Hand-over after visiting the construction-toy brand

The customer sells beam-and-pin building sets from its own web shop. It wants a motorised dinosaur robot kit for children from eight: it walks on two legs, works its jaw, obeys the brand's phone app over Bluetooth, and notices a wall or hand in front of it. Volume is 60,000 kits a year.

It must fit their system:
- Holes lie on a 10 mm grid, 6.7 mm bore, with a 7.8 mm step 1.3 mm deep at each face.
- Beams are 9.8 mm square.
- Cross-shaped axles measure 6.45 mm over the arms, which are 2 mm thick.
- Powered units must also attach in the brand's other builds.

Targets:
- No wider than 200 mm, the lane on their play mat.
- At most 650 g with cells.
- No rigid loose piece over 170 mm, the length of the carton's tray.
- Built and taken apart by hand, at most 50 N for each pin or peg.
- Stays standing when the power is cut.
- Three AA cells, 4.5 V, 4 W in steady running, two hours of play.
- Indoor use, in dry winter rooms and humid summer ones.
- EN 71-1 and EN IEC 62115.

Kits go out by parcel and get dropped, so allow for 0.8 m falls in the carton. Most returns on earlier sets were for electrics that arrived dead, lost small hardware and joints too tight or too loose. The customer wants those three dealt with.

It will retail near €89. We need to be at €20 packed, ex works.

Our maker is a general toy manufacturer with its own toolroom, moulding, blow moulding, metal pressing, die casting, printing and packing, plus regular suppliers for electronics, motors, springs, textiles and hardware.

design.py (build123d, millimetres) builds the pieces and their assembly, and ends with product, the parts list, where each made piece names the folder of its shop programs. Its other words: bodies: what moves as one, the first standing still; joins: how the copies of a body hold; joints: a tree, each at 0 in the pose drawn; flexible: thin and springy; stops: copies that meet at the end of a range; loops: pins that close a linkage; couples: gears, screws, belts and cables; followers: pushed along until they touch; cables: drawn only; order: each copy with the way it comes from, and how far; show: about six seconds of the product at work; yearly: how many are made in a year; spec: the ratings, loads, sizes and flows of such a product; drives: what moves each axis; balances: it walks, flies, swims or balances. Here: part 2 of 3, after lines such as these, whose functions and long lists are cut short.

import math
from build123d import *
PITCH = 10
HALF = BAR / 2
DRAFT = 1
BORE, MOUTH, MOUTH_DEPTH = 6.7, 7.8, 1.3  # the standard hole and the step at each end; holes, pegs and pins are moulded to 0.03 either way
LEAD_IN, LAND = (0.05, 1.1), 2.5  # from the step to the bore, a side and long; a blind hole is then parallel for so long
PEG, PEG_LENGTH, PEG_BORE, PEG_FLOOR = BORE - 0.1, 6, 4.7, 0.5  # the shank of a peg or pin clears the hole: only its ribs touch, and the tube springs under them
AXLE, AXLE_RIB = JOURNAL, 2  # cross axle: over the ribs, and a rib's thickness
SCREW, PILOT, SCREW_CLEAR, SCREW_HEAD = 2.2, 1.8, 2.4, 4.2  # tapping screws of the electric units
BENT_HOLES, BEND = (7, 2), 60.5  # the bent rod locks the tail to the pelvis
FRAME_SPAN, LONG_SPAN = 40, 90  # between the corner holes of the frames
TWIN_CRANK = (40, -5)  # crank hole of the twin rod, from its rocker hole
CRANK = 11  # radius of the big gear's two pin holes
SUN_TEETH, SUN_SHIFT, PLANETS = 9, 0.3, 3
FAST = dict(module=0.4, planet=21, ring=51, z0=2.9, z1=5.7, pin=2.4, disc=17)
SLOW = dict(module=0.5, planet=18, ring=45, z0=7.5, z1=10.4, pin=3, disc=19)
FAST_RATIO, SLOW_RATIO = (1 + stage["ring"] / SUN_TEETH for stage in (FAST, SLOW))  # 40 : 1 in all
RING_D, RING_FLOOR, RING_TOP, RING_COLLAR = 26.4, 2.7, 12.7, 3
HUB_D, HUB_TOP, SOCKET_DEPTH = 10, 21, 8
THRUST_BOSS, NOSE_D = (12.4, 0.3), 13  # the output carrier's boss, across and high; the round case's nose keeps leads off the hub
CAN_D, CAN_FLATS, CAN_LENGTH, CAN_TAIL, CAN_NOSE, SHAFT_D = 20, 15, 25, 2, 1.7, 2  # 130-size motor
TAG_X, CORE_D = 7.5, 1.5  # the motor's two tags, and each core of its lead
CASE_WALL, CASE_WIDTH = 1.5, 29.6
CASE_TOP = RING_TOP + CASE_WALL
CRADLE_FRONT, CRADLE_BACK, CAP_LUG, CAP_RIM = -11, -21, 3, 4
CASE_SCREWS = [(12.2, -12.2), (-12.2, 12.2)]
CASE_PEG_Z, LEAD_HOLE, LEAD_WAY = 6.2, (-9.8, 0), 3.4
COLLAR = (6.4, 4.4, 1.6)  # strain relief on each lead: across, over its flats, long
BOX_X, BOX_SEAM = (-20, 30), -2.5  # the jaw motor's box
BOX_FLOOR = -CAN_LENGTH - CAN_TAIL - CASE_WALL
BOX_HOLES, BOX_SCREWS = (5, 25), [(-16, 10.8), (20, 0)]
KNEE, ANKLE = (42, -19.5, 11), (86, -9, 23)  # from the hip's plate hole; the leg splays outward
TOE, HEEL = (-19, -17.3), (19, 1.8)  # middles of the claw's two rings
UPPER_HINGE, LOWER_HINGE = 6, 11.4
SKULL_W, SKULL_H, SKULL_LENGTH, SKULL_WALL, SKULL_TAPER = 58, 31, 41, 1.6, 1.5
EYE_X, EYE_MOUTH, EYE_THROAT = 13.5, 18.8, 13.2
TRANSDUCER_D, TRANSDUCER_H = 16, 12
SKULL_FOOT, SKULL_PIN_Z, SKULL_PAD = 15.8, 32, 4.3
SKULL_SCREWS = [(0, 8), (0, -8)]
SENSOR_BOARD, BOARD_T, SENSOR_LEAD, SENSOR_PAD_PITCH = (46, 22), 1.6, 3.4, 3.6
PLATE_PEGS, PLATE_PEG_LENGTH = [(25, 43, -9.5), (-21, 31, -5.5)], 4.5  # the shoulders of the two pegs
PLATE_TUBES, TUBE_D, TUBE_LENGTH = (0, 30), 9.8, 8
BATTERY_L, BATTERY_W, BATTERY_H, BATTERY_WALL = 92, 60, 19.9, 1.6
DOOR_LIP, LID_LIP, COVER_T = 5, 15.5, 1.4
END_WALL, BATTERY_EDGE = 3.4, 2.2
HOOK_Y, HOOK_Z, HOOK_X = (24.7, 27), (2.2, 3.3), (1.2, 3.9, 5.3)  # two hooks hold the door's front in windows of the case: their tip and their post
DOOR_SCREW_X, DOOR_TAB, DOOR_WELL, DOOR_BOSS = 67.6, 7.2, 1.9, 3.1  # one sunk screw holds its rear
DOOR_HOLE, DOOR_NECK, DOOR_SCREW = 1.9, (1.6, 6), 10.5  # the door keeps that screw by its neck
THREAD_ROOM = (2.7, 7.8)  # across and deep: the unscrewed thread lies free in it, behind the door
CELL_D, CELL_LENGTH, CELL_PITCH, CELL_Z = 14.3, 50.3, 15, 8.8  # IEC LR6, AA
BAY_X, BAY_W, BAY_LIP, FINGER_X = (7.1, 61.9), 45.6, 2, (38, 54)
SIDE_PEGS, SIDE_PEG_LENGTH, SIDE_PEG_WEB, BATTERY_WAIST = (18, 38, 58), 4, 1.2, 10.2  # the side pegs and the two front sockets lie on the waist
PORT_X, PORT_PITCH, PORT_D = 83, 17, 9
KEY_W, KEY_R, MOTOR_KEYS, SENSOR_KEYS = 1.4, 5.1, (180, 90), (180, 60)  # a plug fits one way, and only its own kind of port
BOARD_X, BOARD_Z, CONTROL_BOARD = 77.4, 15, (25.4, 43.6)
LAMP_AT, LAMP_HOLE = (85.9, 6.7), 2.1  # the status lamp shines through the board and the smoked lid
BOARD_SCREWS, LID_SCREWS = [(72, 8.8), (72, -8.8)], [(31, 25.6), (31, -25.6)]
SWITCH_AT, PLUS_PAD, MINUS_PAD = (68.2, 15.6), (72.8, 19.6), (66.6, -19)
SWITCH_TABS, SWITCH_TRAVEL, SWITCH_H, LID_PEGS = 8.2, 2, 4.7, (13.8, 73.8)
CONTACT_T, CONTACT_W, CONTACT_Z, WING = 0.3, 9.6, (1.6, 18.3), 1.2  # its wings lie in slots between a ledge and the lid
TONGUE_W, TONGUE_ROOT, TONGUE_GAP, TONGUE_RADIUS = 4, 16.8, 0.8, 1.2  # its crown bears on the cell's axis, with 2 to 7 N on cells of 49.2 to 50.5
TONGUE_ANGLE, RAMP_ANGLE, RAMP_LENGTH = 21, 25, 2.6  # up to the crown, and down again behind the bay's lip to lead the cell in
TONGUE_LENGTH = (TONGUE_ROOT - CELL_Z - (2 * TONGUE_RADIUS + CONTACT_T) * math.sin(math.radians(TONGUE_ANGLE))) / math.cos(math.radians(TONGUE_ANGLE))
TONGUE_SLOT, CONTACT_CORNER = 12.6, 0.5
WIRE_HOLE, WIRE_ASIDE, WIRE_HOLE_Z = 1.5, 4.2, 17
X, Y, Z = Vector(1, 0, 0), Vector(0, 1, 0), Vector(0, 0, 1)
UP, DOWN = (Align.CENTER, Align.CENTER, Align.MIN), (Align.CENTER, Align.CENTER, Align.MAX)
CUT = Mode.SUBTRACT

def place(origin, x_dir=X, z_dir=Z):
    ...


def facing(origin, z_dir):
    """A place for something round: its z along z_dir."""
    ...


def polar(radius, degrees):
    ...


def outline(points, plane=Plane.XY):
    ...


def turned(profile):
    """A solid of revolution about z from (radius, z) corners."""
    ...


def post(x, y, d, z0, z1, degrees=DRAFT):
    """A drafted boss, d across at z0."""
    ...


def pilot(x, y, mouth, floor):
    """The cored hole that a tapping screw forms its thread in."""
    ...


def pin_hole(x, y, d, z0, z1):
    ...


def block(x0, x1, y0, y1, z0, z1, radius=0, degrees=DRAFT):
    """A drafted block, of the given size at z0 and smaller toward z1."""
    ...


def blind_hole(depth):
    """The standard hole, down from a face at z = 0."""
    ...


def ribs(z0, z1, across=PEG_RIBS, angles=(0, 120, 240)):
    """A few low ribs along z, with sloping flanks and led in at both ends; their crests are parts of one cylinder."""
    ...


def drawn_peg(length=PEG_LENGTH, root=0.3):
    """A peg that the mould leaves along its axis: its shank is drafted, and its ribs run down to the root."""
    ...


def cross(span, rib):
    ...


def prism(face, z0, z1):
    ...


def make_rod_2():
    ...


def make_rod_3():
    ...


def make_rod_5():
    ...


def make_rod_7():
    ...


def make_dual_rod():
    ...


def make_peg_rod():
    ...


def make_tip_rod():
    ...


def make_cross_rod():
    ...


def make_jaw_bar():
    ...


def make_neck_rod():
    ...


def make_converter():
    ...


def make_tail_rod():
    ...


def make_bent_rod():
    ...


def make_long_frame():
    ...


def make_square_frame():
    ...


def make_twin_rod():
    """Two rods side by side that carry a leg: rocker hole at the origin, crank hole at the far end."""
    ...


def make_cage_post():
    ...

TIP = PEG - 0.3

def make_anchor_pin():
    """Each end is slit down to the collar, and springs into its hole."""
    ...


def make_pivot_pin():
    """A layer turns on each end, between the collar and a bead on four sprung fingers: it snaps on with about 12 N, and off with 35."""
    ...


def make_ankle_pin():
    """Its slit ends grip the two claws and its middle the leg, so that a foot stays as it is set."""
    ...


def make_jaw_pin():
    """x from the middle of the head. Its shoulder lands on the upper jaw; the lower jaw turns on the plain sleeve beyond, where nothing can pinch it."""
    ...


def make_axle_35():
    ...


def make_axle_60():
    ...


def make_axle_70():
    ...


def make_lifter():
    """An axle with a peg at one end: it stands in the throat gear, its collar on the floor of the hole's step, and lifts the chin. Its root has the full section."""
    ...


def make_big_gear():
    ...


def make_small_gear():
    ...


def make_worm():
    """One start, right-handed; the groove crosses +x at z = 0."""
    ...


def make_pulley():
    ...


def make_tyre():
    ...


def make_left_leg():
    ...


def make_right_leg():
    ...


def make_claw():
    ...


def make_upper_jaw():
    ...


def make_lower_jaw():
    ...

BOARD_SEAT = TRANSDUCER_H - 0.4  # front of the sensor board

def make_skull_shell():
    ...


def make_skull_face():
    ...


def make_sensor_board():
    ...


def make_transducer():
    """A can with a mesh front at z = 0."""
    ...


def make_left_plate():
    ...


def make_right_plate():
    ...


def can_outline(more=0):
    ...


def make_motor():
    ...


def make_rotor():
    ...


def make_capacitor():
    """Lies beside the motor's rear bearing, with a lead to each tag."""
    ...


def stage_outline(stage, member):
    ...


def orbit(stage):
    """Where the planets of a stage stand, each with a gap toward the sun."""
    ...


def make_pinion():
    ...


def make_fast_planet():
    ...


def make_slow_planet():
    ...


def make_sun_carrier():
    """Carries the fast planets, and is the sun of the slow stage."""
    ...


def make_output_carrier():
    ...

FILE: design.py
def make_ring_gear():
    """Both rings in one cup, whose collar is keyed on the motor's flats."""
    step = FAST["z1"] + 0.4
    with BuildPart() as part:
        add(post(0, 0, RING_D, RING_TOP, 0))
        add(prism(can_outline(1.5), -RING_COLLAR, 0))
        add(prism(can_outline(0.05), -RING_COLLAR - 1, 0), mode=CUT)
        Cylinder(3.05, 2 * PITCH, mode=CUT)
        add(prism(stage_outline(FAST, "ring"), RING_FLOOR, step), mode=CUT)
        add(turned([(0, step), (10.7, step), (10.9, SLOW["z0"] - 0.2), (0, SLOW["z0"] - 0.2)]), mode=CUT)
        add(prism(stage_outline(SLOW, "ring"), SLOW["z0"] - 0.2, SLOW["z1"] + 0.2), mode=CUT)
        add(post(0, 0, 24.1, RING_TOP + 1, SLOW["z1"] + 0.2, 3), mode=CUT)
    return part.part


CASE_PEGS = [facing((0, way * CASE_WIDTH / 2, CASE_PEG_Z), way * Y) for way in (1, -1)]
HUB_BORE = HUB_D + 0.2


def lugs(z0, z1):
    """Ears for the two screws of the round motor."""
    ears = []
    for x, y in CASE_SCREWS:
        ears.append(Rot(0, 0, math.degrees(math.atan2(y, x))) * block(11, math.hypot(x, y) + 2.7, -2.7, 2.7, z0, z1, radius=2.5))
    return ears


def make_gear_case():
    with BuildPart() as part:
        add(post(0, 0, CASE_WIDTH, CRADLE_FRONT, CASE_TOP, 0.7))
        add(post(0, 0, NOSE_D, CASE_TOP, HUB_TOP - 0.4))
        add(lugs(CRADLE_FRONT, CRADLE_FRONT + 9))
        add([spot * drawn_peg(root=1.4) for spot in CASE_PEGS])  # into the frames
        add(post(0, 0, RING_D + 0.8, CRADLE_FRONT - 1, RING_TOP, 0.7), mode=CUT)
        add(post(0, 0, HUB_BORE + 0.1, RING_TOP - 1, HUB_TOP), mode=CUT)
        add([pilot(x, y, CRADLE_FRONT, CRADLE_FRONT + 7.5) for x, y in CASE_SCREWS], mode=CUT)
    return part.part


CRADLE_MIDDLE = (CRADLE_FRONT + CRADLE_BACK) / 2
CRADLE_PEGS = [facing((0, way * CASE_WIDTH / 2, CRADLE_MIDDLE), way * Y) for way in (1, -1)]
CRADLE_SOCKETS = [facing((way * PITCH, way * CASE_WIDTH / 2, CRADLE_MIDDLE), way * Y) for way in (1, -1)]


def make_motor_cradle():
    w = CASE_WIDTH / 2
    with BuildPart() as part:
        for end in (CRADLE_FRONT, CRADLE_BACK):
            add(block(-w, w, -w, w, CRADLE_MIDDLE, end))
        add([spot * turned([(0, -0.3), (PEG / 2, -0.3), (PEG / 2, PEG_LENGTH - 0.5), (TIP / 2, PEG_LENGTH), (0, PEG_LENGTH)]) for spot in CRADLE_PEGS])
        add([spot * rib for spot in CRADLE_PEGS for rib in ribs(PEG_LENGTH - 3, PEG_LENGTH - 0.4, angles=(0, 180))])
        for end in (CRADLE_FRONT, CRADLE_BACK):
            add(Solid.make_loft([Pos(0, 0, z) * can_outline(more).outer_wire() for z, more in ((CRADLE_MIDDLE, 0.05), (end, 0.15))], ruled=True), mode=CUT)
            for way in (1, -1):
                floor = CRADLE_MIDDLE + math.copysign(0.8, end - CRADLE_MIDDLE)
                add(block(*sorted((way * -8.4, way * 5.2)), *sorted((way * 9.2, way * 12.2)), end, floor), mode=CUT)
                add(block(*sorted((way * 11.6, way * 13.2)), *sorted((way * -8.4, way * 7.4)), end, floor), mode=CUT)
                add(block(-1, 1, *sorted((way * (w + 0.3), way * (w + PEG_LENGTH - 1.4))), end, floor, degrees=2), mode=CUT)  # coring of the closed pegs
        add([spot * blind_hole(PEG_LENGTH) for spot in CRADLE_SOCKETS], mode=CUT)
        for end in (CRADLE_FRONT, CRADLE_BACK):
            add([post(x, y, SCREW_CLEAR, CRADLE_MIDDLE, end, -1.5) for x, y in CASE_SCREWS], mode=CUT)
    return part.part


def make_motor_cap():
    floor, r = -CAN_LENGTH - CAN_TAIL, CASE_WIDTH / 2
    with BuildPart() as part:
        add(turned([(0, CRADLE_BACK), (r, CRADLE_BACK), (r - 0.3, floor - 2), (r - 2, floor - CAP_RIM), (6.5, floor - CAP_RIM), (5.5, floor - CASE_WALL), (0, floor - CASE_WALL)]))
        add(lugs(CRADLE_BACK, CRADLE_BACK - CAP_LUG))
        for k in range(6):
            add(Rot(0, 0, 60 * k - 15) * block(r - 1, r + 0.7, -1.6, 1.6, CRADLE_BACK, floor - 1.6))  # grip ribs
        add(turned([(0, CRADLE_BACK + 1), (r - 1.4, CRADLE_BACK + 1), (r - 1.7, floor - 1.4), (r - 2.7, floor - 2.5), (7.6, floor - 2.5), (6.6, floor), (0, floor)]), mode=CUT)
        for x, y in CASE_SCREWS:
            add(pin_hole(x, y, SCREW_CLEAR, CRADLE_BACK + 1, floor), mode=CUT)
        add(pin_hole(*LEAD_HOLE, LEAD_WAY, floor - 6, floor - 1), mode=CUT)
    return part.part


BOX_PIN_Z = BOX_FLOOR + HALF
BOX_SIDE_HOLES = [facing((x, way * (1.5 * PITCH - 0.1), BOX_PIN_Z), way * Y) for x in BOX_HOLES for way in (1, -1)]
NOTCH_W, NOTCH_H = 4.6, 3  # for the lead's grommet
BOX_NOTCH = (BOX_X[0], 0, BOX_SEAM - NOTCH_H / 2)


def box_shell(end, wall=0):
    w = CASE_WIDTH / 2
    return block(BOX_X[0] + wall, BOX_X[1] - wall, -w + wall, w - wall, BOX_SEAM, end, radius=2.4 - wall, degrees=0.8)


def corner_fill(root, reach):
    """Ties the screw boss in the box's corner to both walls."""
    x, y = BOX_SCREWS[0]
    return block(BOX_X[0] + 0.7, x + reach, y - reach, CASE_WIDTH / 2 - 0.7, root, BOX_SEAM, radius=1.2, degrees=0.8)


def box_notch():
    return block(BOX_X[0] - 1, BOX_X[0] + 2.5, -NOTCH_W / 2, NOTCH_W / 2, BOX_SEAM + 0.1, BOX_SEAM - NOTCH_H)


def make_motor_box():
    floor = BOX_FLOOR + CASE_WALL
    with BuildPart() as part:
        add(box_shell(BOX_FLOOR))
        add(box_shell(floor, 1.3), mode=CUT)
        for way in (1, -1):
            y0, y1 = sorted((way * (CAN_FLATS / 2 + 0.1), way * (CASE_WIDTH / 2 - 0.8)))
            for x in BOX_HOLES:
                add(block(x - 4.8, min(x + 4.8, BOX_X[1] - 0.8), y0, y1, floor - 0.5, BOX_PIN_Z + 4.8))
            add(block(*sorted((way * (CAN_D / 2 + 0.1), way * (CAN_D / 2 + 1.7))), -4, 4, floor - 0.5, BOX_PIN_Z + 4.8))
        for x, y in BOX_SCREWS:
            add(post(x, y, 5.4, floor - 0.5, BOX_SEAM))
        add(corner_fill(floor - 0.5, 2.6))
        add([pilot(x, y, BOX_SEAM, BOX_SEAM - 15) for x, y in BOX_SCREWS] + [post(x, y, 3, BOX_FLOOR, BOX_SEAM - 16.5) for x, y in BOX_SCREWS], mode=CUT)
        add([spot * blind_hole(PEG_LENGTH + 0.1) for spot in BOX_SIDE_HOLES], mode=CUT)
        add(box_notch(), mode=CUT)
    return part.part


def make_motor_lid():
    with BuildPart() as part:
        add(box_shell(CASE_TOP))
        add(box_shell(RING_TOP, 1.3), mode=CUT)
        for way in (1, -1):
            add(block(*sorted((way * (RING_D / 2 + 0.1), way * (RING_D / 2 + 1.6))), -3.5, 3.5, RING_TOP + 0.5, RING_TOP - 6))
            add(Pos(way * PITCH, 0, CASE_TOP) * drawn_peg(7))
        add(corner_fill(RING_TOP + 0.5, 1.2))
        for x, y in BOX_SCREWS:
            add(post(x, y, 7.5, RING_TOP + 0.5, BOX_SEAM) & box_shell(CASE_TOP, 0.4))
            add([post(x, y, 5.1, CASE_TOP + 1, BOX_SEAM + 1.6), pin_hole(x, y, SCREW_CLEAR, BOX_SEAM - 1, 0)], mode=CUT)
        add(pin_hole(0, 0, HUB_BORE, 0, HUB_TOP), mode=CUT)
    return part.part


def shaft_end(stub, d, length):
    """A fitting of the flexible shaft: a cross stub below z = 0, a sleeve above."""
    with BuildPart() as part:
        add(prism(cross(AXLE, AXLE_RIB).face(), -stub, 0))
        Cylinder(d / 2, length, align=UP)
        chamfer(part.edges().sort_by(Axis.Z)[-1], d / 7)
    return part.part


def make_lead_collar():
    d, flats, length = COLLAR
    with BuildPart() as part:
        with BuildSketch():
            Circle(d / 2)
            Rectangle(flats, d, mode=Mode.INTERSECT)
            Circle(LEAD_WAY / 2, mode=CUT)
        extrude(amount=length)
    return part.part


def make_lead_grommet():
    """Its groove takes the wall of the motor box, from z = 0 inward."""
    d, flats, length = COLLAR
    with BuildPart() as part:
        with Locations((0, 0, 0.65)):
            Box(NOTCH_H - 0.1, NOTCH_W - 0.2, 1.6)
            with Locations((0, 0, 0.8 + length / 2), (0, 0, -0.8 - length / 2)):
                Box(flats, d, length)
        with BuildSketch():
            SlotOverall(LEAD_WAY, CORE_D + 0.2, rotation=90)
        extrude(amount=PITCH, both=True, mode=CUT)
    return part.part


COUPLING_LENGTH, FERRULE_LENGTH = 12, 4


def make_shaft_coupling():
    return shaft_end(SOCKET_DEPTH - 0.5, 8, COUPLING_LENGTH)


def make_shaft_ferrule():
    return shaft_end(4.6, 6, FERRULE_LENGTH)


# ======== Battery box
BATTERY_PEGS = [facing((x, way * BATTERY_W / 2, BATTERY_WAIST), way * Y) for x in SIDE_PEGS for way in (1, -1)]
BATTERY_SOCKETS = [facing((0, way * 2 * PITCH, BATTERY_WAIST), -X) for way in (1, -1)]
PORTS, PORT_KEYS = [(PORT_X, k * PORT_PITCH) for k in (-1, 0, 1)], (MOTOR_KEYS, SENSOR_KEYS, MOTOR_KEYS)
DOOR_END = BAY_X[1] + 1.4
# (end of the bay, middle, cells that it spans)
CONTACTS = [(0, -CELL_PITCH, 1), (1, CELL_PITCH, 1), (1, -CELL_PITCH / 2, 2), (0, CELL_PITCH / 2, 2)]


def waisted(x0, x1, y0, y1, z0, z1, radius=0, degrees=0.6, waist=DOOR_LIP):
    """A block that is drafted both ways from a parting of the battery case; negative degrees make a room."""
    return [block(x0, x1, y0, y1, waist, z, radius, degrees) for z in (z0, z1)]


def side_peg():
    """A short closed peg: two crossed webs, whose edges grip, under a disc."""
    web, disc = SIDE_PEG_WEB / 2, SIDE_PEG_LENGTH - 1
    webs = prism(cross(BORE + 0.06, 2 * web).face(), -0.3, disc)
    return webs + turned([(0, disc), (PEG / 2, disc), (PEG / 2, SIDE_PEG_LENGTH - 0.3), (TIP / 2, SIDE_PEG_LENGTH), (0, SIDE_PEG_LENGTH)])


def hook_windows(start=-1):
    """The ways through the case's front wall that the door's hooks enter."""
    (y0, y1), (z0, z1) = HOOK_Y, HOOK_Z
    return [Solid.extrude(outline([(way * y, z) for y, z in ((y0 - 0.15, z0 - 0.1), (y1 + 0.15, z0 - 0.1), (y1 + 0.15, z1 + 0.3), (y0 - 0.15, z1 + 0.3))], Plane.YZ.offset(start)), (END_WALL + 0.4 - start) * X) for way in (1, -1)]


def board_room():
    return block(DOOR_END + 0.3, BATTERY_L - BATTERY_WALL, -BAY_W / 2, BAY_W / 2, BATTERY_H + 1, BATTERY_WALL, degrees=0.6)


def contact_width(cells):
    return CONTACT_W + (cells - 1) * CELL_PITCH


def keys(angles, more, z0, z1, degrees=0):
    return [Rot(0, 0, a) * block(PORT_D / 2 - 0.6, KEY_R + more, -KEY_W / 2 - more, KEY_W / 2 + more, z0, z1, degrees=degrees) for a in angles]


def make_battery_case():
    w, inside = BATTERY_W / 2, BATTERY_W / 2 - BATTERY_WALL
    with BuildPart() as part:
        add(waisted(0, BATTERY_L, -w, w, 0, BATTERY_H, radius=3, waist=BATTERY_WAIST))
        fillet(part.faces().sort_by(Axis.Z)[0].edges(), BATTERY_EDGE)
        fillet(part.faces().sort_by(Axis.Z)[-1].edges(), BATTERY_EDGE / 2)
        add(block(END_WALL, BATTERY_L - END_WALL, -w - 1, w + 1, LID_LIP, BATTERY_H + 1, degrees=-DRAFT), mode=CUT)  # for the lid
        for way in (1, -1):  # for the door's lips
            add(block(END_WALL, DOOR_END, *sorted((way * (inside - 0.1), way * (w + 1))), DOOR_LIP, -1, degrees=-DRAFT), mode=CUT)
        add(block(END_WALL, DOOR_END, -w - 1, w + 1, COVER_T, -1, degrees=-DRAFT), mode=CUT)
        # Cell bay, board room and the hollows in the walls
        rooms = [(BAY_X[0] + BAY_LIP, BAY_X[1] - BAY_LIP, -BAY_W / 2, BAY_W / 2)]
        for end, y, n in CONTACTS:
            half, inward = contact_width(n) / 2 + 0.1, 1 - 2 * end
            rooms.append((*sorted((BAY_X[end], BAY_X[end] + inward * (BAY_LIP + 0.3))), y - half, y + half))
            add(block(*sorted((BAY_X[end], BAY_X[end] + inward * 0.7)), y - half - WING, y + half + WING, DOOR_LIP, BATTERY_H + 1, degrees=-0.6), mode=CUT)
        for way in (1, -1):
            ys = sorted((way * (HOOK_Y[0] - 0.2), way * (HOOK_Y[1] + 0.2)))
            rooms += [(END_WALL + 0.3, LID_SCREWS[0][0] - 2.2, *ys), (LID_SCREWS[0][0] + 2.2, DOOR_END - 1.2, *ys)]
            add(block(*FINGER_X, *sorted((way * (BAY_W / 2 - 1), way * (BAY_W / 2 + 2.4))), DOOR_LIP, -1, degrees=-DRAFT), mode=CUT)  # to lever a cell out
            rooms.append((BATTERY_WALL, BAY_X[0] - 1.4, *sorted((way * 0.7, way * 1.5 * PITCH))))
            add(block(END_WALL + 0.3, BAY_X[0] - 1.4, *sorted((way * (1.5 * PITCH + 1.4), way * BAY_W / 2)), DOOR_LIP, -1, degrees=-0.6), mode=CUT)
            add(block(DOOR_END + 1.4, BATTERY_L - END_WALL, *sorted((way * (BAY_W / 2 + 1.5), way * (inside - 1.1))), BATTERY_H, BATTERY_WALL, degrees=0.6), mode=CUT)
        for room in rooms:
            add(waisted(*room, -1, BATTERY_H + 1, degrees=-0.6), mode=CUT)
        add(board_room(), mode=CUT)
        for (x, y), angles in zip(PORTS, PORT_KEYS):
            add([post(x, y, PORT_D + 2.4, BATTERY_WALL - 0.5, DOOR_LIP), *[Pos(x, y) * key for key in keys(angles, 1.2, BATTERY_WALL - 0.5, DOOR_LIP, DRAFT)]])
            add(Pos(x, y) * turned([(0, -1), (PORT_D / 2, -1), (PORT_D / 2, LAND), (PORT_D / 2 + 0.1, DOOR_LIP + 1), (0, DOOR_LIP + 1)]), mode=CUT)
            add([Pos(x, y) * key for key in keys(angles, 0.12, -1, DOOR_LIP + 1, -DRAFT)], mode=CUT)
        for x, y in BOARD_SCREWS:
            add(post(x, y, 4.8, BATTERY_WALL - 0.5, BOARD_Z - BOARD_T))
        add([pilot(x, y, BOARD_Z - BOARD_T, 3) for x, y in BOARD_SCREWS], mode=CUT)
        add([post(x, y, PILOT - 0.1, DOOR_LIP, z, -0.7) for x, y in LID_SCREWS for z in (0, BATTERY_H)], mode=CUT)
        # The seat of the door's tab, and the boss of its screw
        tab, (room, deep), top = DOOR_TAB / 2 + 0.2, THREAD_ROOM, DOOR_WELL + DOOR_SCREW + 0.5
        add([block(DOOR_END - 0.5, DOOR_SCREW_X + tab + 1.4, -tab - 1.4, tab + 1.4, BATTERY_WALL - 0.5, DOOR_BOSS + 1.4), post(DOOR_SCREW_X, 0, 5.4, DOOR_BOSS, top)])
        add(block(DOOR_END - 0.1, DOOR_SCREW_X + tab, -tab, tab, DOOR_BOSS, -1, degrees=-DRAFT), mode=CUT)
        add([post(DOOR_SCREW_X, 0, room, deep, 0, -DRAFT), post(DOOR_SCREW_X, 0, PILOT - 0.05, deep, top + 1, -DRAFT)], mode=CUT)
        add(block(SWITCH_AT[0] - 1.5, SWITCH_AT[0] + 1.5, SWITCH_AT[1] - 3, SWITCH_AT[1] + 3, -1, BATTERY_WALL + 0.5, degrees=0), mode=CUT)
        add([spot * blind_hole(PEG_LENGTH) for spot in BATTERY_SOCKETS] + hook_windows(), mode=CUT)
        add([spot * side_peg() for spot in BATTERY_PEGS])
    return part.part


def make_battery_lid():
    w, under = BATTERY_W / 2 - 0.2, BATTERY_H - COVER_T
    x0, x1 = END_WALL + 0.2, BATTERY_L - END_WALL - 0.2
    with BuildPart() as part:
        add(block(x0, x1, -w, w, LID_LIP, BATTERY_H, radius=1.6))
        add(block(x0 + COVER_T, x1 - COVER_T, -w + COVER_T, w - COVER_T, LID_LIP, under), mode=CUT)
        add([Pos(x, way * 2 * PITCH, BATTERY_H) * drawn_peg() for x in LID_PEGS for way in (1, -1)])
        for x in (20, 47):  # ribs behind the cells, cut short at one end for the wire
            add(block(x - 0.6, x + 0.6, 4 - BAY_W / 2, BAY_W / 2, under + 0.5, CELL_Z + CELL_D / 2 + 0.1))
        for x, y in BOARD_SCREWS:
            add(post(x, y, 5, under + 0.5, BOARD_Z))
        for x, y in LID_SCREWS:
            add(post(x, y, 7.2, under + 0.5, LID_LIP))
            add(post(x, y, SCREW_HEAD + 0.6, BATTERY_H + 1, LID_LIP + COVER_T), mode=CUT)
        add([post(x, y, SCREW_CLEAR, BATTERY_H + 1, BOARD_Z - 1, -DRAFT) for x, y in BOARD_SCREWS + LID_SCREWS], mode=CUT)
    return part.part


def door_channel():
    inside = BATTERY_W / 2 - COVER_T + 0.1
    return block(0, BATTERY_L, -inside, inside, DOOR_LIP, COVER_T)


def make_battery_door():
    w, tab, (tip, front, back), (under, top) = BATTERY_W / 2 - 0.05, DOOR_TAB / 2, HOOK_X, HOOK_Z
    hook = [(front, 1), (front, under), (tip + 0.4, under), (tip, under + 0.15), (tip, top), (back - 0.05, top), (back, 1)]
    with BuildPart() as part:
        add(block(END_WALL + 0.2, DOOR_END - 0.2, -w, w, DOOR_LIP - 0.1, 0))
        fillet(part.faces().sort_by(Axis.Z)[0].edges().sort_by(SortBy.LENGTH)[:2], BATTERY_EDGE)
        add(door_channel(), mode=CUT)
        add([Solid.extrude(Pos(0, way * HOOK_Y[0]) * outline(hook, Plane.XZ), way * (HOOK_Y[1] - HOOK_Y[0]) * Y) for way in (1, -1)])
        add([block(DOOR_END - 2, DOOR_SCREW_X + tab, -tab, tab, COVER_T, 0, radius=0.6), post(DOOR_SCREW_X, 0, DOOR_TAB - 0.2, COVER_T, DOOR_BOSS)])
        add([post(DOOR_SCREW_X, 0, SCREW_HEAD + 0.4, DOOR_WELL, -1, -DRAFT), pin_hole(DOOR_SCREW_X, 0, DOOR_HOLE, 0, DOOR_LIP)], mode=CUT)
    return part.part


def tongues(cells):
    return [(k - (cells - 1) / 2) * CELL_PITCH for k in range(cells)]


def contact_plan(cells):
    w, (y0, y1), ledge = contact_width(cells) / 2, CONTACT_Z, DOOR_LIP + 0.05
    half = [(w, y0), (w, ledge), (w + WING, ledge), (w + WING, y1)]
    return half + [(-x, y) for x, y in half[::-1]]


def wire_hole(cells):
    return tongues(cells)[0] - WIRE_ASIDE, WIRE_HOLE_Z


def contact(cells):
    """A plate in x, y with a crowned tongue for each cell; y is up in the box."""
    inner, outer = TONGUE_RADIUS, TONGUE_RADIUS + CONTACT_T
    root, rise, fall = Vector(TONGUE_ROOT, outer), polar(TONGUE_LENGTH, 180 - TONGUE_ANGLE), polar(RAMP_LENGTH, 180 + RAMP_ANGLE)
    crown = root + polar(inner + outer, -90 - TONGUE_ANGLE) + rise
    with BuildSketch(Plane.YZ) as side:
        with BuildLine():
            tips = []
            for first, second in ((inner, outer), (outer, inner)):
                foot = CenterArc(root, first, -90, -TONGUE_ANGLE) @ 1
                Line(foot, foot + rise)
                brow = CenterArc(crown, second, 90 - TONGUE_ANGLE, TONGUE_ANGLE + RAMP_ANGLE) @ 1
                tips.append(Line(brow, brow + fall) @ 1)
            Line(*tips)
            Line((TONGUE_ROOT, 0), (TONGUE_ROOT, CONTACT_T))
        make_face()
    with BuildPart() as part:
        with BuildSketch() as plate:
            Polygon(*contact_plan(cells), align=None)
            fillet(plate.vertices(), CONTACT_CORNER)
            with Locations(*[(x, TONGUE_ROOT) for x in tongues(cells)]):
                Rectangle(TONGUE_W + 2 * TONGUE_GAP, TONGUE_SLOT, align=(Align.CENTER, Align.MAX), mode=CUT)
            with Locations(wire_hole(cells)):
                Circle(WIRE_HOLE / 2, mode=CUT)  # for the wire; the die's pilot
        extrude(amount=CONTACT_T)
        for x in tongues(cells):
            extrude(Pos(x, 0) * side.sketch, TONGUE_W / 2, both=True)
    return part.part


def make_end_contact():
    return contact(1)


def make_bridge_contact():
    return contact(2)


def make_cell():
    r = CELL_D / 2
    with BuildPart() as part:
        add(turned([(0, 0), (r - 0.4, 0), (r, 0.5), (r, 48.6), (r - 0.4, 49.1), (2.55, 49.1), (2.55, CELL_LENGTH), (0, CELL_LENGTH)]))
    return part.part


def on_board(x, y):
    """A place in the battery box, in the coordinates of the control board, whose parts face the ports."""
    return (x - BOARD_X, -y)


def make_control_board():
    with BuildPart() as part:
        with BuildSketch():
            RectangleRounded(*CONTROL_BOARD, 1.5)
            with Locations(*[on_board(*p) for p in BOARD_SCREWS]):
                Circle(SCREW_CLEAR / 2, mode=CUT)
            with Locations(on_board(*SWITCH_AT)), Locations((0, SWITCH_TABS / 2), (0, -SWITCH_TABS / 2)):
                Circle(0.75, mode=CUT)
            with Locations(on_board(*LAMP_AT)):
                Circle(LAMP_HOLE / 2, mode=CUT)
        extrude(amount=BOARD_T)
    return part.part


def make_switch():
    """The body of the slide switch; it stands on z = 0."""
    with BuildPart() as part:
        Box(4.4, 8.6, SWITCH_H, align=UP)
        with Locations((0, 0, SWITCH_H)):
            Box(2.1, 2.1 + SWITCH_TRAVEL, 2, align=DOWN, mode=CUT)
    return part.part


def make_switch_knob():
    with BuildPart() as part:
        with Locations((0, 0, SWITCH_H - 2)):
            Box(2, 2, 12, align=UP)
    return part.part


def plug(d, length, grip_d, grip, angles):
    """Its shoulder lies on z = 0, its nose reaches up over the board's header."""
    r = PORT_D / 2 - 0.05
    with BuildPart() as part:
        add(turned([(0, -length - grip), (grip_d / 2 - 0.3, -length - grip), (grip_d / 2, -length), (d / 2 - 0.4, -length), (d / 2, -length + 0.6), (d / 2, 0),
                    (r, 0), (r, 9.6), (r - 0.4, 10.2), (3.7, 10.2), (3.7, 3), (0, 3)]))
        add([Rot(0, 0, 30) * rib for rib in ribs(0.1, DOOR_LIP, PORT_D + 0.1)] + keys(angles, 0, 0, 9))
    return part.part


MOTOR_PLUG, SENSOR_PLUG = (10, 12, 7.6, 5, MOTOR_KEYS), (11, 17, 6.4, 4, SENSOR_KEYS)


def make_motor_plug():
    return plug(*MOTOR_PLUG)


def make_sensor_plug():
    with BuildPart() as part:
        add(plug(*SENSOR_PLUG))
        add(facing((0, -SENSOR_PLUG[0] / 2, -12), -Y) * pin_hole(0, 0, 2.2, 1, -2), mode=CUT)
    return part.part


def screw(length, point=(0.2, 1.76)):
    r, head = SCREW / 2, SCREW_HEAD / 2
    with BuildPart() as part:
        add(turned([(0, -length), (point[0], -length), (r, -length + point[1]), (r, 0), (head, 0), (head, 1.06), (1.4, 1.83), (0, 1.83)]))
    return part.part


def make_short_screw():
    return screw(6.5)


def make_door_screw():
    d, length = DOOR_NECK
    with BuildPart() as part:
        add(screw(DOOR_SCREW, point=(d / 2, 0.6)))
        add(turned([(d / 2, 0), (SCREW, 0), (SCREW, -length), (d / 2, -length)]), mode=CUT)
    return part.part


def make_middle_screw():
    return screw(9.5)


def make_long_screw():
    return screw(13)


def make_case_screw():
    return screw(19)


# ======== Where everything stands
# In each of these frames x and y lie in the side view and z points to the robot's left, so that a layer of rods is z = 10, 20, 30 ...
LEAN, NECK_HEIGHT = 48.8, 175.4  # the trunk's slope, and the height of its first hole
TRUNK = Pos(0, 0, NECK_HEIGHT) * Rot(0, LEAN, 0) * Rot(90, 0, 0)
HEAD_PIN, THROAT_PIN = (0, 10), (30, 0)
HEAD = TRUNK * Pos(*HEAD_PIN) * Rot(0, 0, math.degrees(math.atan2(4, 3)))  # locked by a 3-4-5 triangle of rods
TAIL_PIN, TAIL_LOCK, TAIL_ANGLE = (120, 60), 2 * PITCH, 90 - BEND  # two pins a side hold the tail on the bent rods
TAIL = TRUNK * Pos(*TAIL_PIN) * Rot(0, 0, TAIL_ANGLE)
INNER, FRAMES, ROCKERS, LINKS, LEGS = (k * PITCH for k in range(1, 6))
LEFT, RIGHT = SIDES = (1, -1)

WORM_X, HIP = 100, Vector(120, 0)
ROCKER_PIVOT, ARM_PIVOT = Vector(110, 40), Vector(40, 0)
REACH = 4 * PITCH  # working length of rocker, link and arm
CRANK_ANGLE = 58.5  # of the left crank; the right one stands opposite
FOOT_ANGLE, HAND_ANGLE = {LEFT: 82, RIGHT: 77}, -6
THIGH_PLATE_ANGLE = {LEFT: 117, RIGHT: 112.5}
HEAD_PLATE_ANGLE, TAIL_PLATE_ANGLE = {LEFT: 24, RIGHT: 30}, 6

CROSS_RODS = [(50, 40), (80, 40), (90, 20), (WORM_X, 20), (WORM_X, -20)]
WHEEL, TAIL_CROSS, TIP_DROOP = (150, -10), 120, 3
TAIL_END = TAIL * Pos(TAIL_CROSS, 0) * Rot(0, 0, -TIP_DROOP)
TAIL_GEARS = TAIL_END * Pos(4 * PITCH, 0)
JAW_HINGE, THROAT = Vector(-50, 0), Vector(-50, -30)
UPPER_JAW_ANGLE, LOWER_JAW_ANGLE, LIFTER_ANGLE = 7, 32.75, 35


def along(origin, direction):
    """A place for a pin or an axle."""
    return place(origin, direction, X if abs(Vector(direction).Z) > 0.9 else Z)


def heading(a, b):
    return math.degrees(math.atan2((b - a).Y, (b - a).X))


def elbow(a, first, b, second, way):
    """Where a bar from a meets a bar from b."""
    gap = (b - a).length
    return a + polar(first, heading(a, b) + way * math.degrees(math.acos((first**2 + gap**2 - second**2) / (2 * first * gap))))


def linkage(side):
    """The places of one side's moving rods: the crank drives twin rod and rocker, and the rocker swings the arm through the link."""
    crank = HIP + polar(side * CRANK, CRANK_ANGLE)
    top = elbow(ROCKER_PIVOT, REACH, crank, math.hypot(*TWIN_CRANK), -1)
    middle = (top + ROCKER_PIVOT) / 2
    shoulder = elbow(ARM_PIVOT, REACH, middle, REACH, 1)

    def lying(at, angle, layer):
        return TRUNK * Pos(at.X, at.Y, side * layer) * Rot(0, 0, angle)

    twin = lying(top, heading(top, crank) - heading(Vector(), Vector(TWIN_CRANK)), LINKS)
    leg = twin * Pos(PITCH, -2 * PITCH, side * PITCH)
    arm = lying(ARM_PIVOT, heading(ARM_PIVOT, shoulder), ROCKERS) * Pos(-2 * PITCH, 0)
    return dict(rocker=lying(top, heading(top, ROCKER_PIVOT), ROCKERS), link=lying(shoulder, heading(shoulder, middle), LINKS), twin=twin, leg=leg, arm=arm,
                hand=arm * Pos(0, 0, side * PITCH) * Rot(0, 0, HAND_ANGLE), foot=leg * Pos(ANKLE[0], ANKLE[1], side * ANKLE[2]) * Rot(0, 0, FOOT_ANGLE[side]))


POSE = {side: linkage(side) for side in SIDES}
HIP_AXLE = TRUNK * Pos(HIP) * Rot(0, 0, CRANK_ANGLE)
WORM = TRUNK * place((WORM_X, 0, 0), X, Y) * Rot(0, 0, 90)
LEG_MOTOR = TRUNK * place((WORM_X, FRAME_SPAN + CASE_PEG_Z, 0), X, -Y)
JAW_MOTOR = TAIL * place((55, -BOX_PIN_Z, 0), X, Y)
MOTORS = (LEG_MOTOR, JAW_MOTOR)
BATTERY = TAIL * place((3 * PITCH - LID_PEGS[0], HALF - PITCH - BATTERY_H, 0), X, Y)
CONTROL = BATTERY * place((BOARD_X, 0, BOARD_Z), X, -Z)
SKULL = HEAD * place((-2 * PITCH - SKULL_PIN_Z, 2 * PITCH - HALF + SKULL_FOOT, 0), -Z, X)
THROAT_GEAR = HEAD * place(THROAT, (0, -polar(1, LIFTER_ANGLE).X, polar(1, LIFTER_ANGLE).Y), X)
UPPER_JAW = HEAD * place(JAW_HINGE, polar(1, 180 - UPPER_JAW_ANGLE), polar(1, 270 - UPPER_JAW_ANGLE)) * Pos(0, 0, -UPPER_HINGE)
LOWER_JAW = HEAD * place(JAW_HINGE, polar(1, 180 + LOWER_JAW_ANGLE), polar(1, 90 + LOWER_JAW_ANGLE)) * Pos(0, 0, -LOWER_HINGE)
SWITCH = CONTROL * Pos(*on_board(*SWITCH_AT), BOARD_T)
COLLARS = [LEG_MOTOR * Pos(*LEAD_HOLE, -CAN_LENGTH - CAN_TAIL - 2.2), SKULL * Pos(0, 0, SKULL_LENGTH - SKULL_WALL - COLLAR[2])]
AXLE_ON_Z = Rot(0, 90, 0)


def socketed(origin, s, t):
    return place(origin, s, Vector(s).cross(Vector(t)))


def head_plate(side):
    s = polar(1, HEAD_PLATE_ANGLE[side])
    return TRUNK * socketed((-HALF - 0.1, FRAME_SPAN, side * ROCKERS), (0, -s.X, side * s.Y), -X)


def tail_plate(side):
    s = polar(1, TAIL_PLATE_ANGLE)
    return TAIL * socketed((PITCH, PITCH / 2, side * FRAMES), (-s.X, 0, -side * s.Y), Y) * Pos(-PLATE_TUBES[1], 0)


def thigh_plate(side):
    x, y, z = PLATE_PEGS[0]
    return POSE[side]["leg"] * Pos(0, 0, side * HALF) * Rot(0, 0, THIGH_PLATE_ANGLE[side]) * Pos(-x, -y, -side * z)


def pair(piece, first=1):
    return {LEFT: f"{piece}-{first}", RIGHT: f"{piece}-{first + 1}"}


LONG, SQUARE, TAIL_ROD, TWIN = pair("Long frame"), pair("Square frame"), pair("Tail rod"), pair("Twin rod")
ARM, ROCKER, SPINE, NECK_BAR = pair("Rod 7"), pair("Rod 7", 3), pair("Bent rod"), "Rod 7-5"
HEEL_ROD, SKULL_SEAT = pair("Rod 3"), pair("Rod 3", 3)
LINK, GULLET = pair("Dual rod"), pair("Dual rod", 3)
CHEEK, TAIL_TIP = pair("Peg rod"), "Tip rod-1"
NECK, POST = pair("Neck rod"), pair("Cage post")
HAND, INNER_TOE, OUTER_TOE = pair("Claw"), pair("Claw", 3), pair("Claw", 5)
CRANK_GEAR, TAIL_GEAR, ANKLE_PIN, JAW_PIN = pair("Big gear"), pair("Small gear", 3), pair("Ankle pin"), pair("Jaw pin")
LOCK_PIN = pair("Black anchor pin")
LEG = {LEFT: "Left leg-1", RIGHT: "Right leg-1"}
HEAD_PLATE, TAIL_PLATE, THIGH_PLATE = {LEFT: "Right plate-1", RIGHT: "Left plate-1"}, {LEFT: "Right plate-2", RIGHT: "Left plate-2"}, {LEFT: "Left plate-3", RIGHT: "Right plate-3"}
NAME = {LEFT: "left", RIGHT: "right"}


def anchors(s):
    """One side's anchor pins: (use, place, the two copies that it holds together)."""
    def between(base, at, layer):
        return base * along((*at, s * (layer - PITCH / 2)), Z)

    pose = POSE[s]
    return [
        *[("frame", between(TRUNK, at, FRAMES), (LONG if at[0] <= LONG_SPAN else SQUARE)[s], f"Cross rod-{k}") for k, at in enumerate(CROSS_RODS[:4], 1)],
        ("frame", between(TRUNK, HEAD_PIN, FRAMES), LONG[s], CHEEK[s]),
        ("frame", between(TRUNK, THROAT_PIN, FRAMES), LONG[s], GULLET[s]),
        ("frame", between(TRUNK, (HIP.X, FRAME_SPAN), FRAMES), SQUARE[s], SPINE[s]),
        ("cage", between(TRUNK, CROSS_RODS[4], FRAMES), POST[s], "Cross rod-5"),
        ("tail", between(TAIL, (0, 0), FRAMES), TAIL_ROD[s], SPINE[s]),
        *[("tail load", between(TAIL, (x, 0), FRAMES), TAIL_ROD[s], "Motor box-1") for x in (60, 80)],
        ("tail load", between(TAIL, (TAIL_CROSS, 0), FRAMES), TAIL_ROD[s], "Cross rod-6"),
        ("tail plate", TAIL * along((PITCH, PITCH / 2, s * FRAMES), Y), TAIL_ROD[s], TAIL_PLATE[s]),
        ("neck", between(TRUNK, (0, FRAME_SPAN), ROCKERS), LONG[s], NECK[s]),
        ("neck bar", TRUNK * along((PITCH, FRAME_SPAN + PITCH / 2, s * ROCKERS), Y), NECK[s], NECK_BAR),
        *[("seat", HEAD * along((x, PITCH / 2, s * INNER), Y), CHEEK[s], SKULL_SEAT[s]) for x in (-30, -10)],
        ("skull", HEAD * along((-2 * PITCH, 1.5 * PITCH, s * INNER), Y), SKULL_SEAT[s], "Skull shell-1"),
        *[("leg", between(pose["twin"], (PITCH, y), PITCH), TWIN[s], LEG[s]) for y in (0, -PITCH)],
        *[("heel", pose["foot"] * along((HEEL[0], HEEL[1] + PITCH / 2, way * s * PITCH), Y), toe[s], HEEL_ROD[s]) for way, toe in ((-1, INNER_TOE), (1, OUTER_TOE))],
        ("hand", between(pose["arm"], (0, 0), PITCH), ARM[s], HAND[s]),
    ]


def pivots(s):
    """One side's pivot pins: (use, place, the copy that it is snapped into first, the copy that then snaps onto it)."""
    def outward(base, x, y=0):
        return base * along((x, y, -s * PITCH / 2), s * Z)

    pose = POSE[s]
    return [("rocker", outward(pose["rocker"], REACH), SQUARE[s], ROCKER[s]), ("arm", outward(pose["arm"], 2 * PITCH), LONG[s], ARM[s]),
            ("shoulder", outward(pose["link"], 0), ARM[s], LINK[s]), ("link", outward(pose["link"], REACH), ROCKER[s], LINK[s]),
            ("top", outward(pose["twin"], 0), ROCKER[s], TWIN[s]), ("crank", outward(pose["twin"], *TWIN_CRANK), CRANK_GEAR[s], TWIN[s])]


ANCHORS = [(s, *row) for s in SIDES for row in anchors(s)] + [
    (0, "throat", HEAD * along((JAW_HINGE.X + PITCH / 2, 0, 0), X), "Jaw bar-1", "Rod 5-1"),
    (0, "wheel", TRUNK * along((WHEEL[0] - PITCH, WHEEL[1], FRAMES - PITCH / 2), Z), "Converter-1", "Rod 2-1")]
PIVOTS = [(s, *row) for s in SIDES for row in pivots(s)] + [(0, "wheel", TRUNK * along((*WHEEL, PITCH / 2), Z), "Pulley-1", "Rod 2-1")]


def pins(use, *sides):
    return [f"Anchor pin-{k}" for k, row in enumerate(ANCHORS, 1) if row[1] == use and row[0] in (sides or (*SIDES, 0))]


def pivot(side, *uses):
    return [f"Pivot pin-{k}" for k, row in enumerate(PIVOTS, 1) if row[0] == side and row[1] in uses]


def copies(piece, first, last):
    return [f"{piece}-{k}" for k in range(first, last + 1)]


def point(base, *at):
    return [round(v, 3) for v in (base * Pos(*at)).position] if at else [round(v, 3) for v in base.position]


def way(base, direction):
    return [round(v, 6) for v in (base * Pos(direction)).position - base.position]


def hinge(name, on, moves, base, axis=None, **more):
    return {"name": name, "type": "hinge", "on": on, "moves": moves, "at": point(base), "axis": axis or way(base, Z), **more}


def gear_train(k, name, output, axis):
    """Bodies, joints and couples inside gearmotor k, whose output carrier is on the joint and body named output."""
    motor, first = MOTORS[k - 1], PLANETS * (k - 1) + 1
    bodies = {f"{name} carrier": [f"Sun carrier-{k}"], f"{name} rotor": [f"Rotor-{k}", f"Pinion-{k}"]}
    joints = [hinge(body, "trunk", body, motor, axis) for body in bodies]
    couples = [{"follows": f"{name} carrier", "drive": output, "ratio": SLOW_RATIO, "between": [f"Sun carrier-{k}", f"Slow planet-{first}"], "planet": True},
               {"follows": f"{name} rotor", "drive": f"{name} carrier", "ratio": FAST_RATIO, "between": [f"Pinion-{k}", f"Fast planet-{first}"], "planet": True}]
    for stage, piece, carrier in ((SLOW, "Slow planet", output), (FAST, "Fast planet", f"{name} carrier")):
        for n, spot in enumerate(orbit(stage), first):
            body = f"{piece.lower()} {n}"
            bodies[body] = [f"{piece}-{n}"]
            joints.append(hinge(body, carrier, body, motor * spot * Pos(0, 0, stage["z0"]), axis))
            couples.append({"follows": body, "drive": carrier, "ratio": -stage["ring"] / stage["planet"], "between": [f"{piece}-{n}", f"Ring gear-{k}"], "planet": True})
    return bodies, joints, couples


def limbs(s):
    """Bodies, joints and loops of one side."""
    n, pose, across = NAME[s], POSE[s], way(TRUNK, Z)
    bodies = {f"{n} leg": [TWIN[s], LEG[s], THIGH_PLATE[s], *pins("leg", s)],
              f"{n} foot": [INNER_TOE[s], OUTER_TOE[s], HEEL_ROD[s], ANKLE_PIN[s], *pins("heel", s)],
              f"{n} rocker": [ROCKER[s], *pivot(s, "link", "top")],
              f"{n} link": [LINK[s]],
              f"{n} arm": [ARM[s], HAND[s], *pins("hand", s), *pivot(s, "shoulder")]}
    joints = [hinge(f"{n} crank", "hip", f"{n} leg", pose["twin"] * Pos(*TWIN_CRANK), across),
              hinge(f"{n} ankle", f"{n} leg", f"{n} foot", pose["foot"], across, range=[end - FOOT_ANGLE[s] for end in FOOT_STOPS], holds_by=[ANKLE_PIN[s], LEG[s]], lifted=True),
              hinge(f"{n} rocker", "trunk", f"{n} rocker", pose["rocker"] * Pos(REACH, 0), across),
              hinge(f"{n} link", f"{n} rocker", f"{n} link", pose["link"] * Pos(REACH, 0), across),
              hinge(f"{n} arm", "trunk", f"{n} arm", pose["arm"] * Pos(2 * PITCH, 0), across)]
    loops = [{"between": [f"{n} leg", f"{n} rocker"], "at": point(pose["twin"]), "axis": across},
             {"between": [f"{n} link", f"{n} arm"], "at": point(pose["link"]), "axis": across}]
    return bodies, joints, loops


# An ankle is set by hand: the ribs of its pin hold about 0.15 N m, and walking asks 0.07. The jaw's range covers the lifter's stroke.
FOOT_STOPS, JAW_RANGE = (-10, 101.6), [-27, 4]


def lead(d, finish, points, ends=("trunk", "trunk")):
    """A cable through points; at each it heads from the one before to the one after."""
    spots = [Vector(p) for p in points]
    heads = [(spots[min(k + 1, len(spots) - 1)] - spots[max(k - 1, 0)]).normalized() for k in range(len(spots))]
    bodies = [ends[0], *["trunk"] * (len(spots) - 2), ends[1]]
    return {"d": d, "finish": finish, "through": [[body, [round(v, 2) for v in p], [round(v, 3) for v in h]] for body, p, h in zip(bodies, spots, heads)]}


def run(base, *points):
    return [point(base, *p) for p in points]


def twin_lead(motor, inside, outside, port):
    """A motor's red and grey cores, from its tags to its plug."""
    cores = []
    for k, finish in ((1, "#d4777d plastic"), (-1, "#8f8a88 plastic")):
        end, aside = -MOTOR_PLUG[1] - MOTOR_PLUG[3], k * CORE_D / 2
        shared = [Vector(p) + Z * aside for p in outside]
        cores.append(lead(CORE_D, finish, run(motor, (k * TAG_X, 0, -CAN_LENGTH - 1.4), *inside(k)) + shared + run(BATTERY, *[(port[0] + aside, port[1], end - z) for z in (3, 0)])))
    return cores


UPRIGHT = Pos(0, 0, NECK_HEIGHT)
SHEATH_END = 30  # inside the skull, where the four cores of the sensor lead part
COIL_TURNS, COIL_RADIUS, COIL_TOP, COIL_BOTTOM = 6, 5, Vector(140, -38, -34), Vector(145.5, -38, -74)
COIL = [COIL_TOP + (COIL_BOTTOM - COIL_TOP) * (k / (4 * COIL_TURNS)) + polar(COIL_RADIUS, -45 + 90 * k) for k in range(4 * COIL_TURNS + 3)]


def put(names, base=None, direction=None, travel=25, **more):
    names = [names] if isinstance(names, str) else list(names)
    return {"put": names, **({"from": way(base, direction), "travel": travel} if base else {}), **more}


def group(name, steps, base, direction, travel=40):
    return [{"group": name, "steps": steps}, put("@" + name, base, direction, travel)]


def gear_pack(k):
    """The motor with its gearing, from the can toward the output."""
    motor, first = MOTORS[k - 1], PLANETS * (k - 1) + 1
    return [put([f"Motor-{k}", f"Rotor-{k}"]), put(f"Capacitor-{k}", motor, -Z), put(f"Ring gear-{k}", motor, Z), put(f"Pinion-{k}", motor, Z),
            put(copies("Fast planet", first, first + PLANETS - 1), motor, Z), put(f"Sun carrier-{k}", motor, Z),
            put(copies("Slow planet", first, first + PLANETS - 1), motor, Z), put(f"Output carrier-{k}", motor, Z)]


def frames_and_pins(s):
    return [put(LONG[s]), put(SQUARE[s], TRUNK, X), put(pins("frame", s), TRUNK, -s * Z)]


def side_steps(s):
    pose, out = POSE[s], s * Z
    foot = [put(INNER_TOE[s], TRUNK, -out), put(OUTER_TOE[s], TRUNK, out), put(pins("heel", s), pose["foot"], Y, 12), put(HEEL_ROD[s], pose["foot"], Y, 12)]
    return [put(pivot(s, "rocker", "arm", "crank"), TRUNK, out), put([ROCKER[s], ARM[s]], TRUNK, out),
            put(pivot(s, "shoulder", "link", "top") + pins("hand", s), TRUNK, out), put([LINK[s], TWIN[s], HAND[s]], TRUNK, out), put(pins("leg", s), TRUNK, out),
            *group(f"{NAME[s]} leg", [put(LEG[s]), put(ANKLE_PIN[s], TRUNK, out), *foot, put(THIGH_PLATE[s], TRUNK, out)], TRUNK, out)]


DOOR_SWING = 6  # the door's hooks are pushed in at this angle, then it is swung shut
HOOK_ON = put("Battery door-1", turn={"at": point(BATTERY, END_WALL, 0, HOOK_Z[0]), "axis": way(BATTERY, Y), "angle": DOOR_SWING},
              path=[way(BATTERY * Rot(0, DOOR_SWING, 0), 3 * X), way(BATTERY, -20 * Z)])


def moulded(folder, material, finish):
    return {"folder": folder, "material": material, "finish": finish}


WHITE, GREY, PALE, RED, BLACK = "#efe9df plastic", "#787a7b plastic", "#b4b1ac plastic", "#b3202a plastic", "black plastic"
SMOKED, DARK, POM = "clear grey", "clear black", "acetal (POM)"
MOTOR = "DC motor 130, 4.5 V 2 W, 8000 rpm, short shaft with a flat"
FLEXIBLE_SHAFT = "flexible shaft 2.5 x 360 with cross ends, 0.12 N m"
SLIDE_SWITCH = "slide switch SS-12D07, 0.3 A 30 V, knob 10 long"

if __name__ == "__main__":
    long_frame, square_frame, cross_rod, rod_7, rod_3 = make_long_frame(), make_square_frame(), make_cross_rod(), make_rod_7(), make_rod_3()
    dual_rod, peg_rod, neck_rod, tail_rod, twin_rod = make_dual_rod(), make_peg_rod(), make_neck_rod(), make_tail_rod(), make_twin_rod()
    cage_post, claw, left_plate, right_plate = make_cage_post(), make_claw(), make_left_plate(), make_right_plate()
    anchor_pin, pivot_pin, ankle_pin, jaw_pin, axle_35 = make_anchor_pin(), make_pivot_pin(), make_ankle_pin(), make_jaw_pin(), make_axle_35()
    big_gear, small_gear, ring_gear, pinion = make_big_gear(), make_small_gear(), make_ring_gear(), make_pinion()
    fast_planet, slow_planet, sun_carrier, output_carrier = make_fast_planet(), make_slow_planet(), make_sun_carrier(), make_output_carrier()
    motor, rotor, capacitor, transducer, cell, motor_plug = make_motor(), make_rotor(), make_capacitor(), make_transducer(), make_cell(), make_motor_plug()
    short_screw, middle_screw, long_screw, case_screw = make_short_screw(), make_middle_screw(), make_long_screw(), make_case_screw()
    end_contact, bridge_contact, bent_rod, lead_collar = make_end_contact(), make_bridge_contact(), make_bent_rod(), make_lead_collar()
    contact_places = [BATTERY * place((BAY_X[end], y, 0), (1 - 2 * end) * Y, (1 - 2 * end) * X) for end, y, _ in CONTACTS]
    assembly = Compound(children=[
        *[TRUNK * Pos(0, 0, s * FRAMES) * long_frame for s in SIDES],  # Long frame
        *[TRUNK * Pos(LONG_SPAN + PITCH, 0, s * FRAMES) * square_frame for s in SIDES],  # Square frame
        *[TRUNK * place((*at, -PITCH), Z, Y) * cross_rod for at in CROSS_RODS],  # Cross rod
        TAIL_END * place((0, 0, -PITCH), Z, X) * cross_rod,  # Cross rod-6
        *[TRUNK * place((WORM_X, -PITCH, s * FRAMES), -Y, -s * Z) * cage_post for s in SIDES],  # Cage post
        *[POSE[s][part] * rod_7 for part in ("arm", "rocker") for s in SIDES],  # Rod 7
        *[TRUNK * place((HIP.X, HIP.Y, s * INNER), Y) * bent_rod for s in SIDES],  # Bent rod
        TRUNK * place((PITCH, FRAME_SPAN + PITCH, -ROCKERS), Z, Y) * rod_7,  # Rod 7-5
        *[TRUNK * place((0, FRAME_SPAN, s * ROCKERS), X, Y) * neck_rod for s in SIDES],  # Neck rod
        *[POSE[s]["link"] * dual_rod for s in SIDES],  # Dual rod
        *[HEAD * place((PITCH, 0, s * INNER), -Y, X) * dual_rod for s in SIDES],  # Dual rod
        *[HEAD * Pos(-4 * PITCH, 0, s * INNER) * peg_rod for s in SIDES],  # Peg rod
        TAIL_END * place((PITCH, 0, 0), X, Y) * make_tip_rod(),  # Tip rod-1
        *[POSE[s]["foot"] * place((HEEL[0], HEEL[1] + PITCH, -PITCH), Z, Y) * rod_3 for s in SIDES],  # Rod 3
        *[HEAD * place((-3 * PITCH, PITCH, s * INNER), X, Y) * rod_3 for s in SIDES],  # Rod 3
        HEAD * place((JAW_HINGE.X + PITCH, 0, 0), -Y, X) * make_rod_5(),  # Rod 5-1
        HEAD * place((JAW_HINGE.X, 0, -2 * PITCH), Z, X) * make_jaw_bar(),  # Jaw bar-1
        *[TAIL * place((-PITCH, 0, s * FRAMES), X, Y) * tail_rod for s in SIDES],  # Tail rod
        TRUNK * place((WHEEL[0] - PITCH, WHEEL[1], FRAMES), -Y) * make_converter(),  # Converter-1
        TRUNK * Pos(WHEEL[0] - PITCH, WHEEL[1], INNER) * make_rod_2(),  # Rod 2-1
        TRUNK * Pos(*WHEEL) * make_pulley(),  # Pulley-1
        TRUNK * Pos(*WHEEL) * make_tyre(),  # Tyre-1
        *[POSE[s]["twin"] * twin_rod for s in SIDES],  # Twin rod
        POSE[LEFT]["leg"] * make_left_leg(),  # Left leg-1
        POSE[RIGHT]["leg"] * make_right_leg(),  # Right leg-1
        *[POSE[s]["hand"] * claw for s in SIDES],  # Claw
        *[POSE[s]["foot"] * Pos(0, 0, out * s * PITCH) * claw for out in (-1, 1) for s in SIDES],  # Claw
        *[spot * left_plate for spot in (head_plate(RIGHT), tail_plate(RIGHT), thigh_plate(LEFT))],  # Left plate
        *[spot * right_plate for spot in (head_plate(LEFT), tail_plate(LEFT), thigh_plate(RIGHT))],  # Right plate
        *[row[2] * anchor_pin for row in ANCHORS],  # Anchor pin
        *[TAIL * along((TAIL_LOCK, 0, s * (FRAMES - PITCH / 2)), Z) * anchor_pin for s in SIDES],  # Black anchor pin
        *[row[2] * pivot_pin for row in PIVOTS],  # Pivot pin
        *[POSE[s]["foot"] * along((0, 0, 0), Z) * ankle_pin for s in SIDES],  # Ankle pin
        *[HEAD * along(JAW_HINGE, s * Z) * jaw_pin for s in SIDES],  # Jaw pin
        *[HIP_AXLE * Pos(0, 0, s * ROCKERS) * big_gear for s in SIDES],  # Big gear
        THROAT_GEAR * big_gear,  # Big gear-3
        HIP_AXLE * small_gear,  # Small gear-1
        THROAT_GEAR * Pos(0, 0, 2 * PITCH) * small_gear,  # Small gear-2
        *[TAIL_GEARS * Pos(0, 0, s * INNER) * small_gear for s in SIDES],  # Small gear
        WORM * make_worm(),  # Worm-1
        HIP_AXLE * AXLE_ON_Z * make_axle_70(),  # Axle 70-1
        WORM * Pos(0, 0, 3) * AXLE_ON_Z * make_axle_60(),  # Axle 60-1
        *[spot * AXLE_ON_Z * axle_35 for spot in (THROAT_GEAR * Pos(0, 0, 2.5), TAIL_GEARS)],  # Axle 35
        THROAT_GEAR * Pos(CRANK, 0, -HALF) * AXLE_ON_Z * make_lifter(),  # Lifter-1
        UPPER_JAW * make_upper_jaw(),  # Upper jaw-1
        LOWER_JAW * make_lower_jaw(),  # Lower jaw-1
        SKULL * make_skull_shell(),  # Skull shell-1
        SKULL * make_skull_face(),  # Skull face-1
        SKULL * Pos(0, 0, BOARD_SEAT) * make_sensor_board(),  # Sensor board-1
        *[SKULL * Pos(x, 0, BOARD_SEAT - TRANSDUCER_H) * transducer for x in (-EYE_X, EYE_X)],  # Transducer
        *[spot * motor for spot in MOTORS],  # Motor
        *[spot * rotor for spot in MOTORS],  # Rotor
        *[spot * capacitor for spot in MOTORS],  # Capacitor
        *[spot * pinion for spot in MOTORS],  # Pinion
        *[spot * ring_gear for spot in MOTORS],  # Ring gear
        *[spot * at * fast_planet for spot in MOTORS for at in orbit(FAST)],  # Fast planet
        *[spot * sun_carrier for spot in MOTORS],  # Sun carrier
        *[spot * at * slow_planet for spot in MOTORS for at in orbit(SLOW)],  # Slow planet
        *[spot * output_carrier for spot in MOTORS],  # Output carrier
        LEG_MOTOR * make_gear_case(),  # Gear case-1
        LEG_MOTOR * make_motor_cradle(),  # Motor cradle-1
        LEG_MOTOR * make_motor_cap(),  # Motor cap-1
        JAW_MOTOR * make_motor_box(),  # Motor box-1
        JAW_MOTOR * make_motor_lid(),  # Motor lid-1
        JAW_MOTOR * Pos(0, 0, HUB_TOP) * make_shaft_coupling(),  # Shaft coupling-1
        THROAT_GEAR * Pos(0, 0, 2 * PITCH + HALF) * make_shaft_ferrule(),  # Shaft ferrule-1
        *[spot * lead_collar for spot in COLLARS],  # Lead collar
        JAW_MOTOR * place(BOX_NOTCH, Z, X) * make_lead_grommet(),  # Lead grommet-1
        BATTERY * make_battery_case(),  # Battery case-1
        BATTERY * make_battery_lid(),  # Battery lid-1
        BATTERY * make_battery_door(),  # Battery door-1
        *[spot * end_contact for spot in contact_places[:2]],  # End contact
        *[spot * bridge_contact for spot in contact_places[2:]],  # Bridge contact
        *[BATTERY * facing((sum(BAY_X) / 2, k * CELL_PITCH, CELL_Z), X if k else -X) * Pos(0, 0, -CELL_LENGTH / 2) * cell for k in (-1, 0, 1)],  # Cell
        CONTROL * make_control_board(),  # Control board-1
        SWITCH * make_switch(),  # Switch-1
        SWITCH * Pos(0, SWITCH_TRAVEL / 2) * make_switch_knob(),  # Switch knob-1
        *[BATTERY * Pos(*PORTS[k]) * motor_plug for k in (0, 2)],  # Motor plug
        BATTERY * Pos(*PORTS[1]) * make_sensor_plug(),  # Sensor plug-1
        BATTERY * facing((DOOR_SCREW_X, 0, DOOR_WELL), -Z) * make_door_screw(),  # Door screw-1
        *[BATTERY * Pos(*at, LID_LIP + COVER_T) * short_screw for at in LID_SCREWS],  # Short screw
        *[JAW_MOTOR * Pos(*at, BOX_SEAM + 1.6) * short_screw for at in BOX_SCREWS],  # Short screw
        *[SKULL * Pos(*at, BOARD_SEAT + BOARD_T + 1.6) * middle_screw for at in SKULL_SCREWS],  # Middle screw
        *[BATTERY * Pos(*at, BATTERY_H) * long_screw for at in BOARD_SCREWS],  # Long screw
        *[LEG_MOTOR * facing((*at, CRADLE_BACK - CAP_LUG), -Z) * case_screw for at in CASE_SCREWS],  # Case screw
    ])

WORM_AXIS, JAW_AXIS = way(TRUNK, Y), way(JAW_MOTOR, Z)
TRAINS = [gear_train(1, "leg", "worm", WORM_AXIS), gear_train(2, "jaw", "jaw output", JAW_AXIS)]
LIMBS = [limbs(s) for s in SIDES]

product = {
    "name": "Dinosaur robot from a construction kit",
    "yearly": 60000,
    "pieces": {
        "Long frame": moulded("long_frame", "ABS", WHITE),
        "Square frame": moulded("square_frame", "ABS", WHITE),
        "Cross rod": moulded("cross_rod", "ABS", WHITE),
        "Cage post": moulded("cage_post", "ABS", WHITE),
        "Neck rod": moulded("neck_rod", "ABS", WHITE),
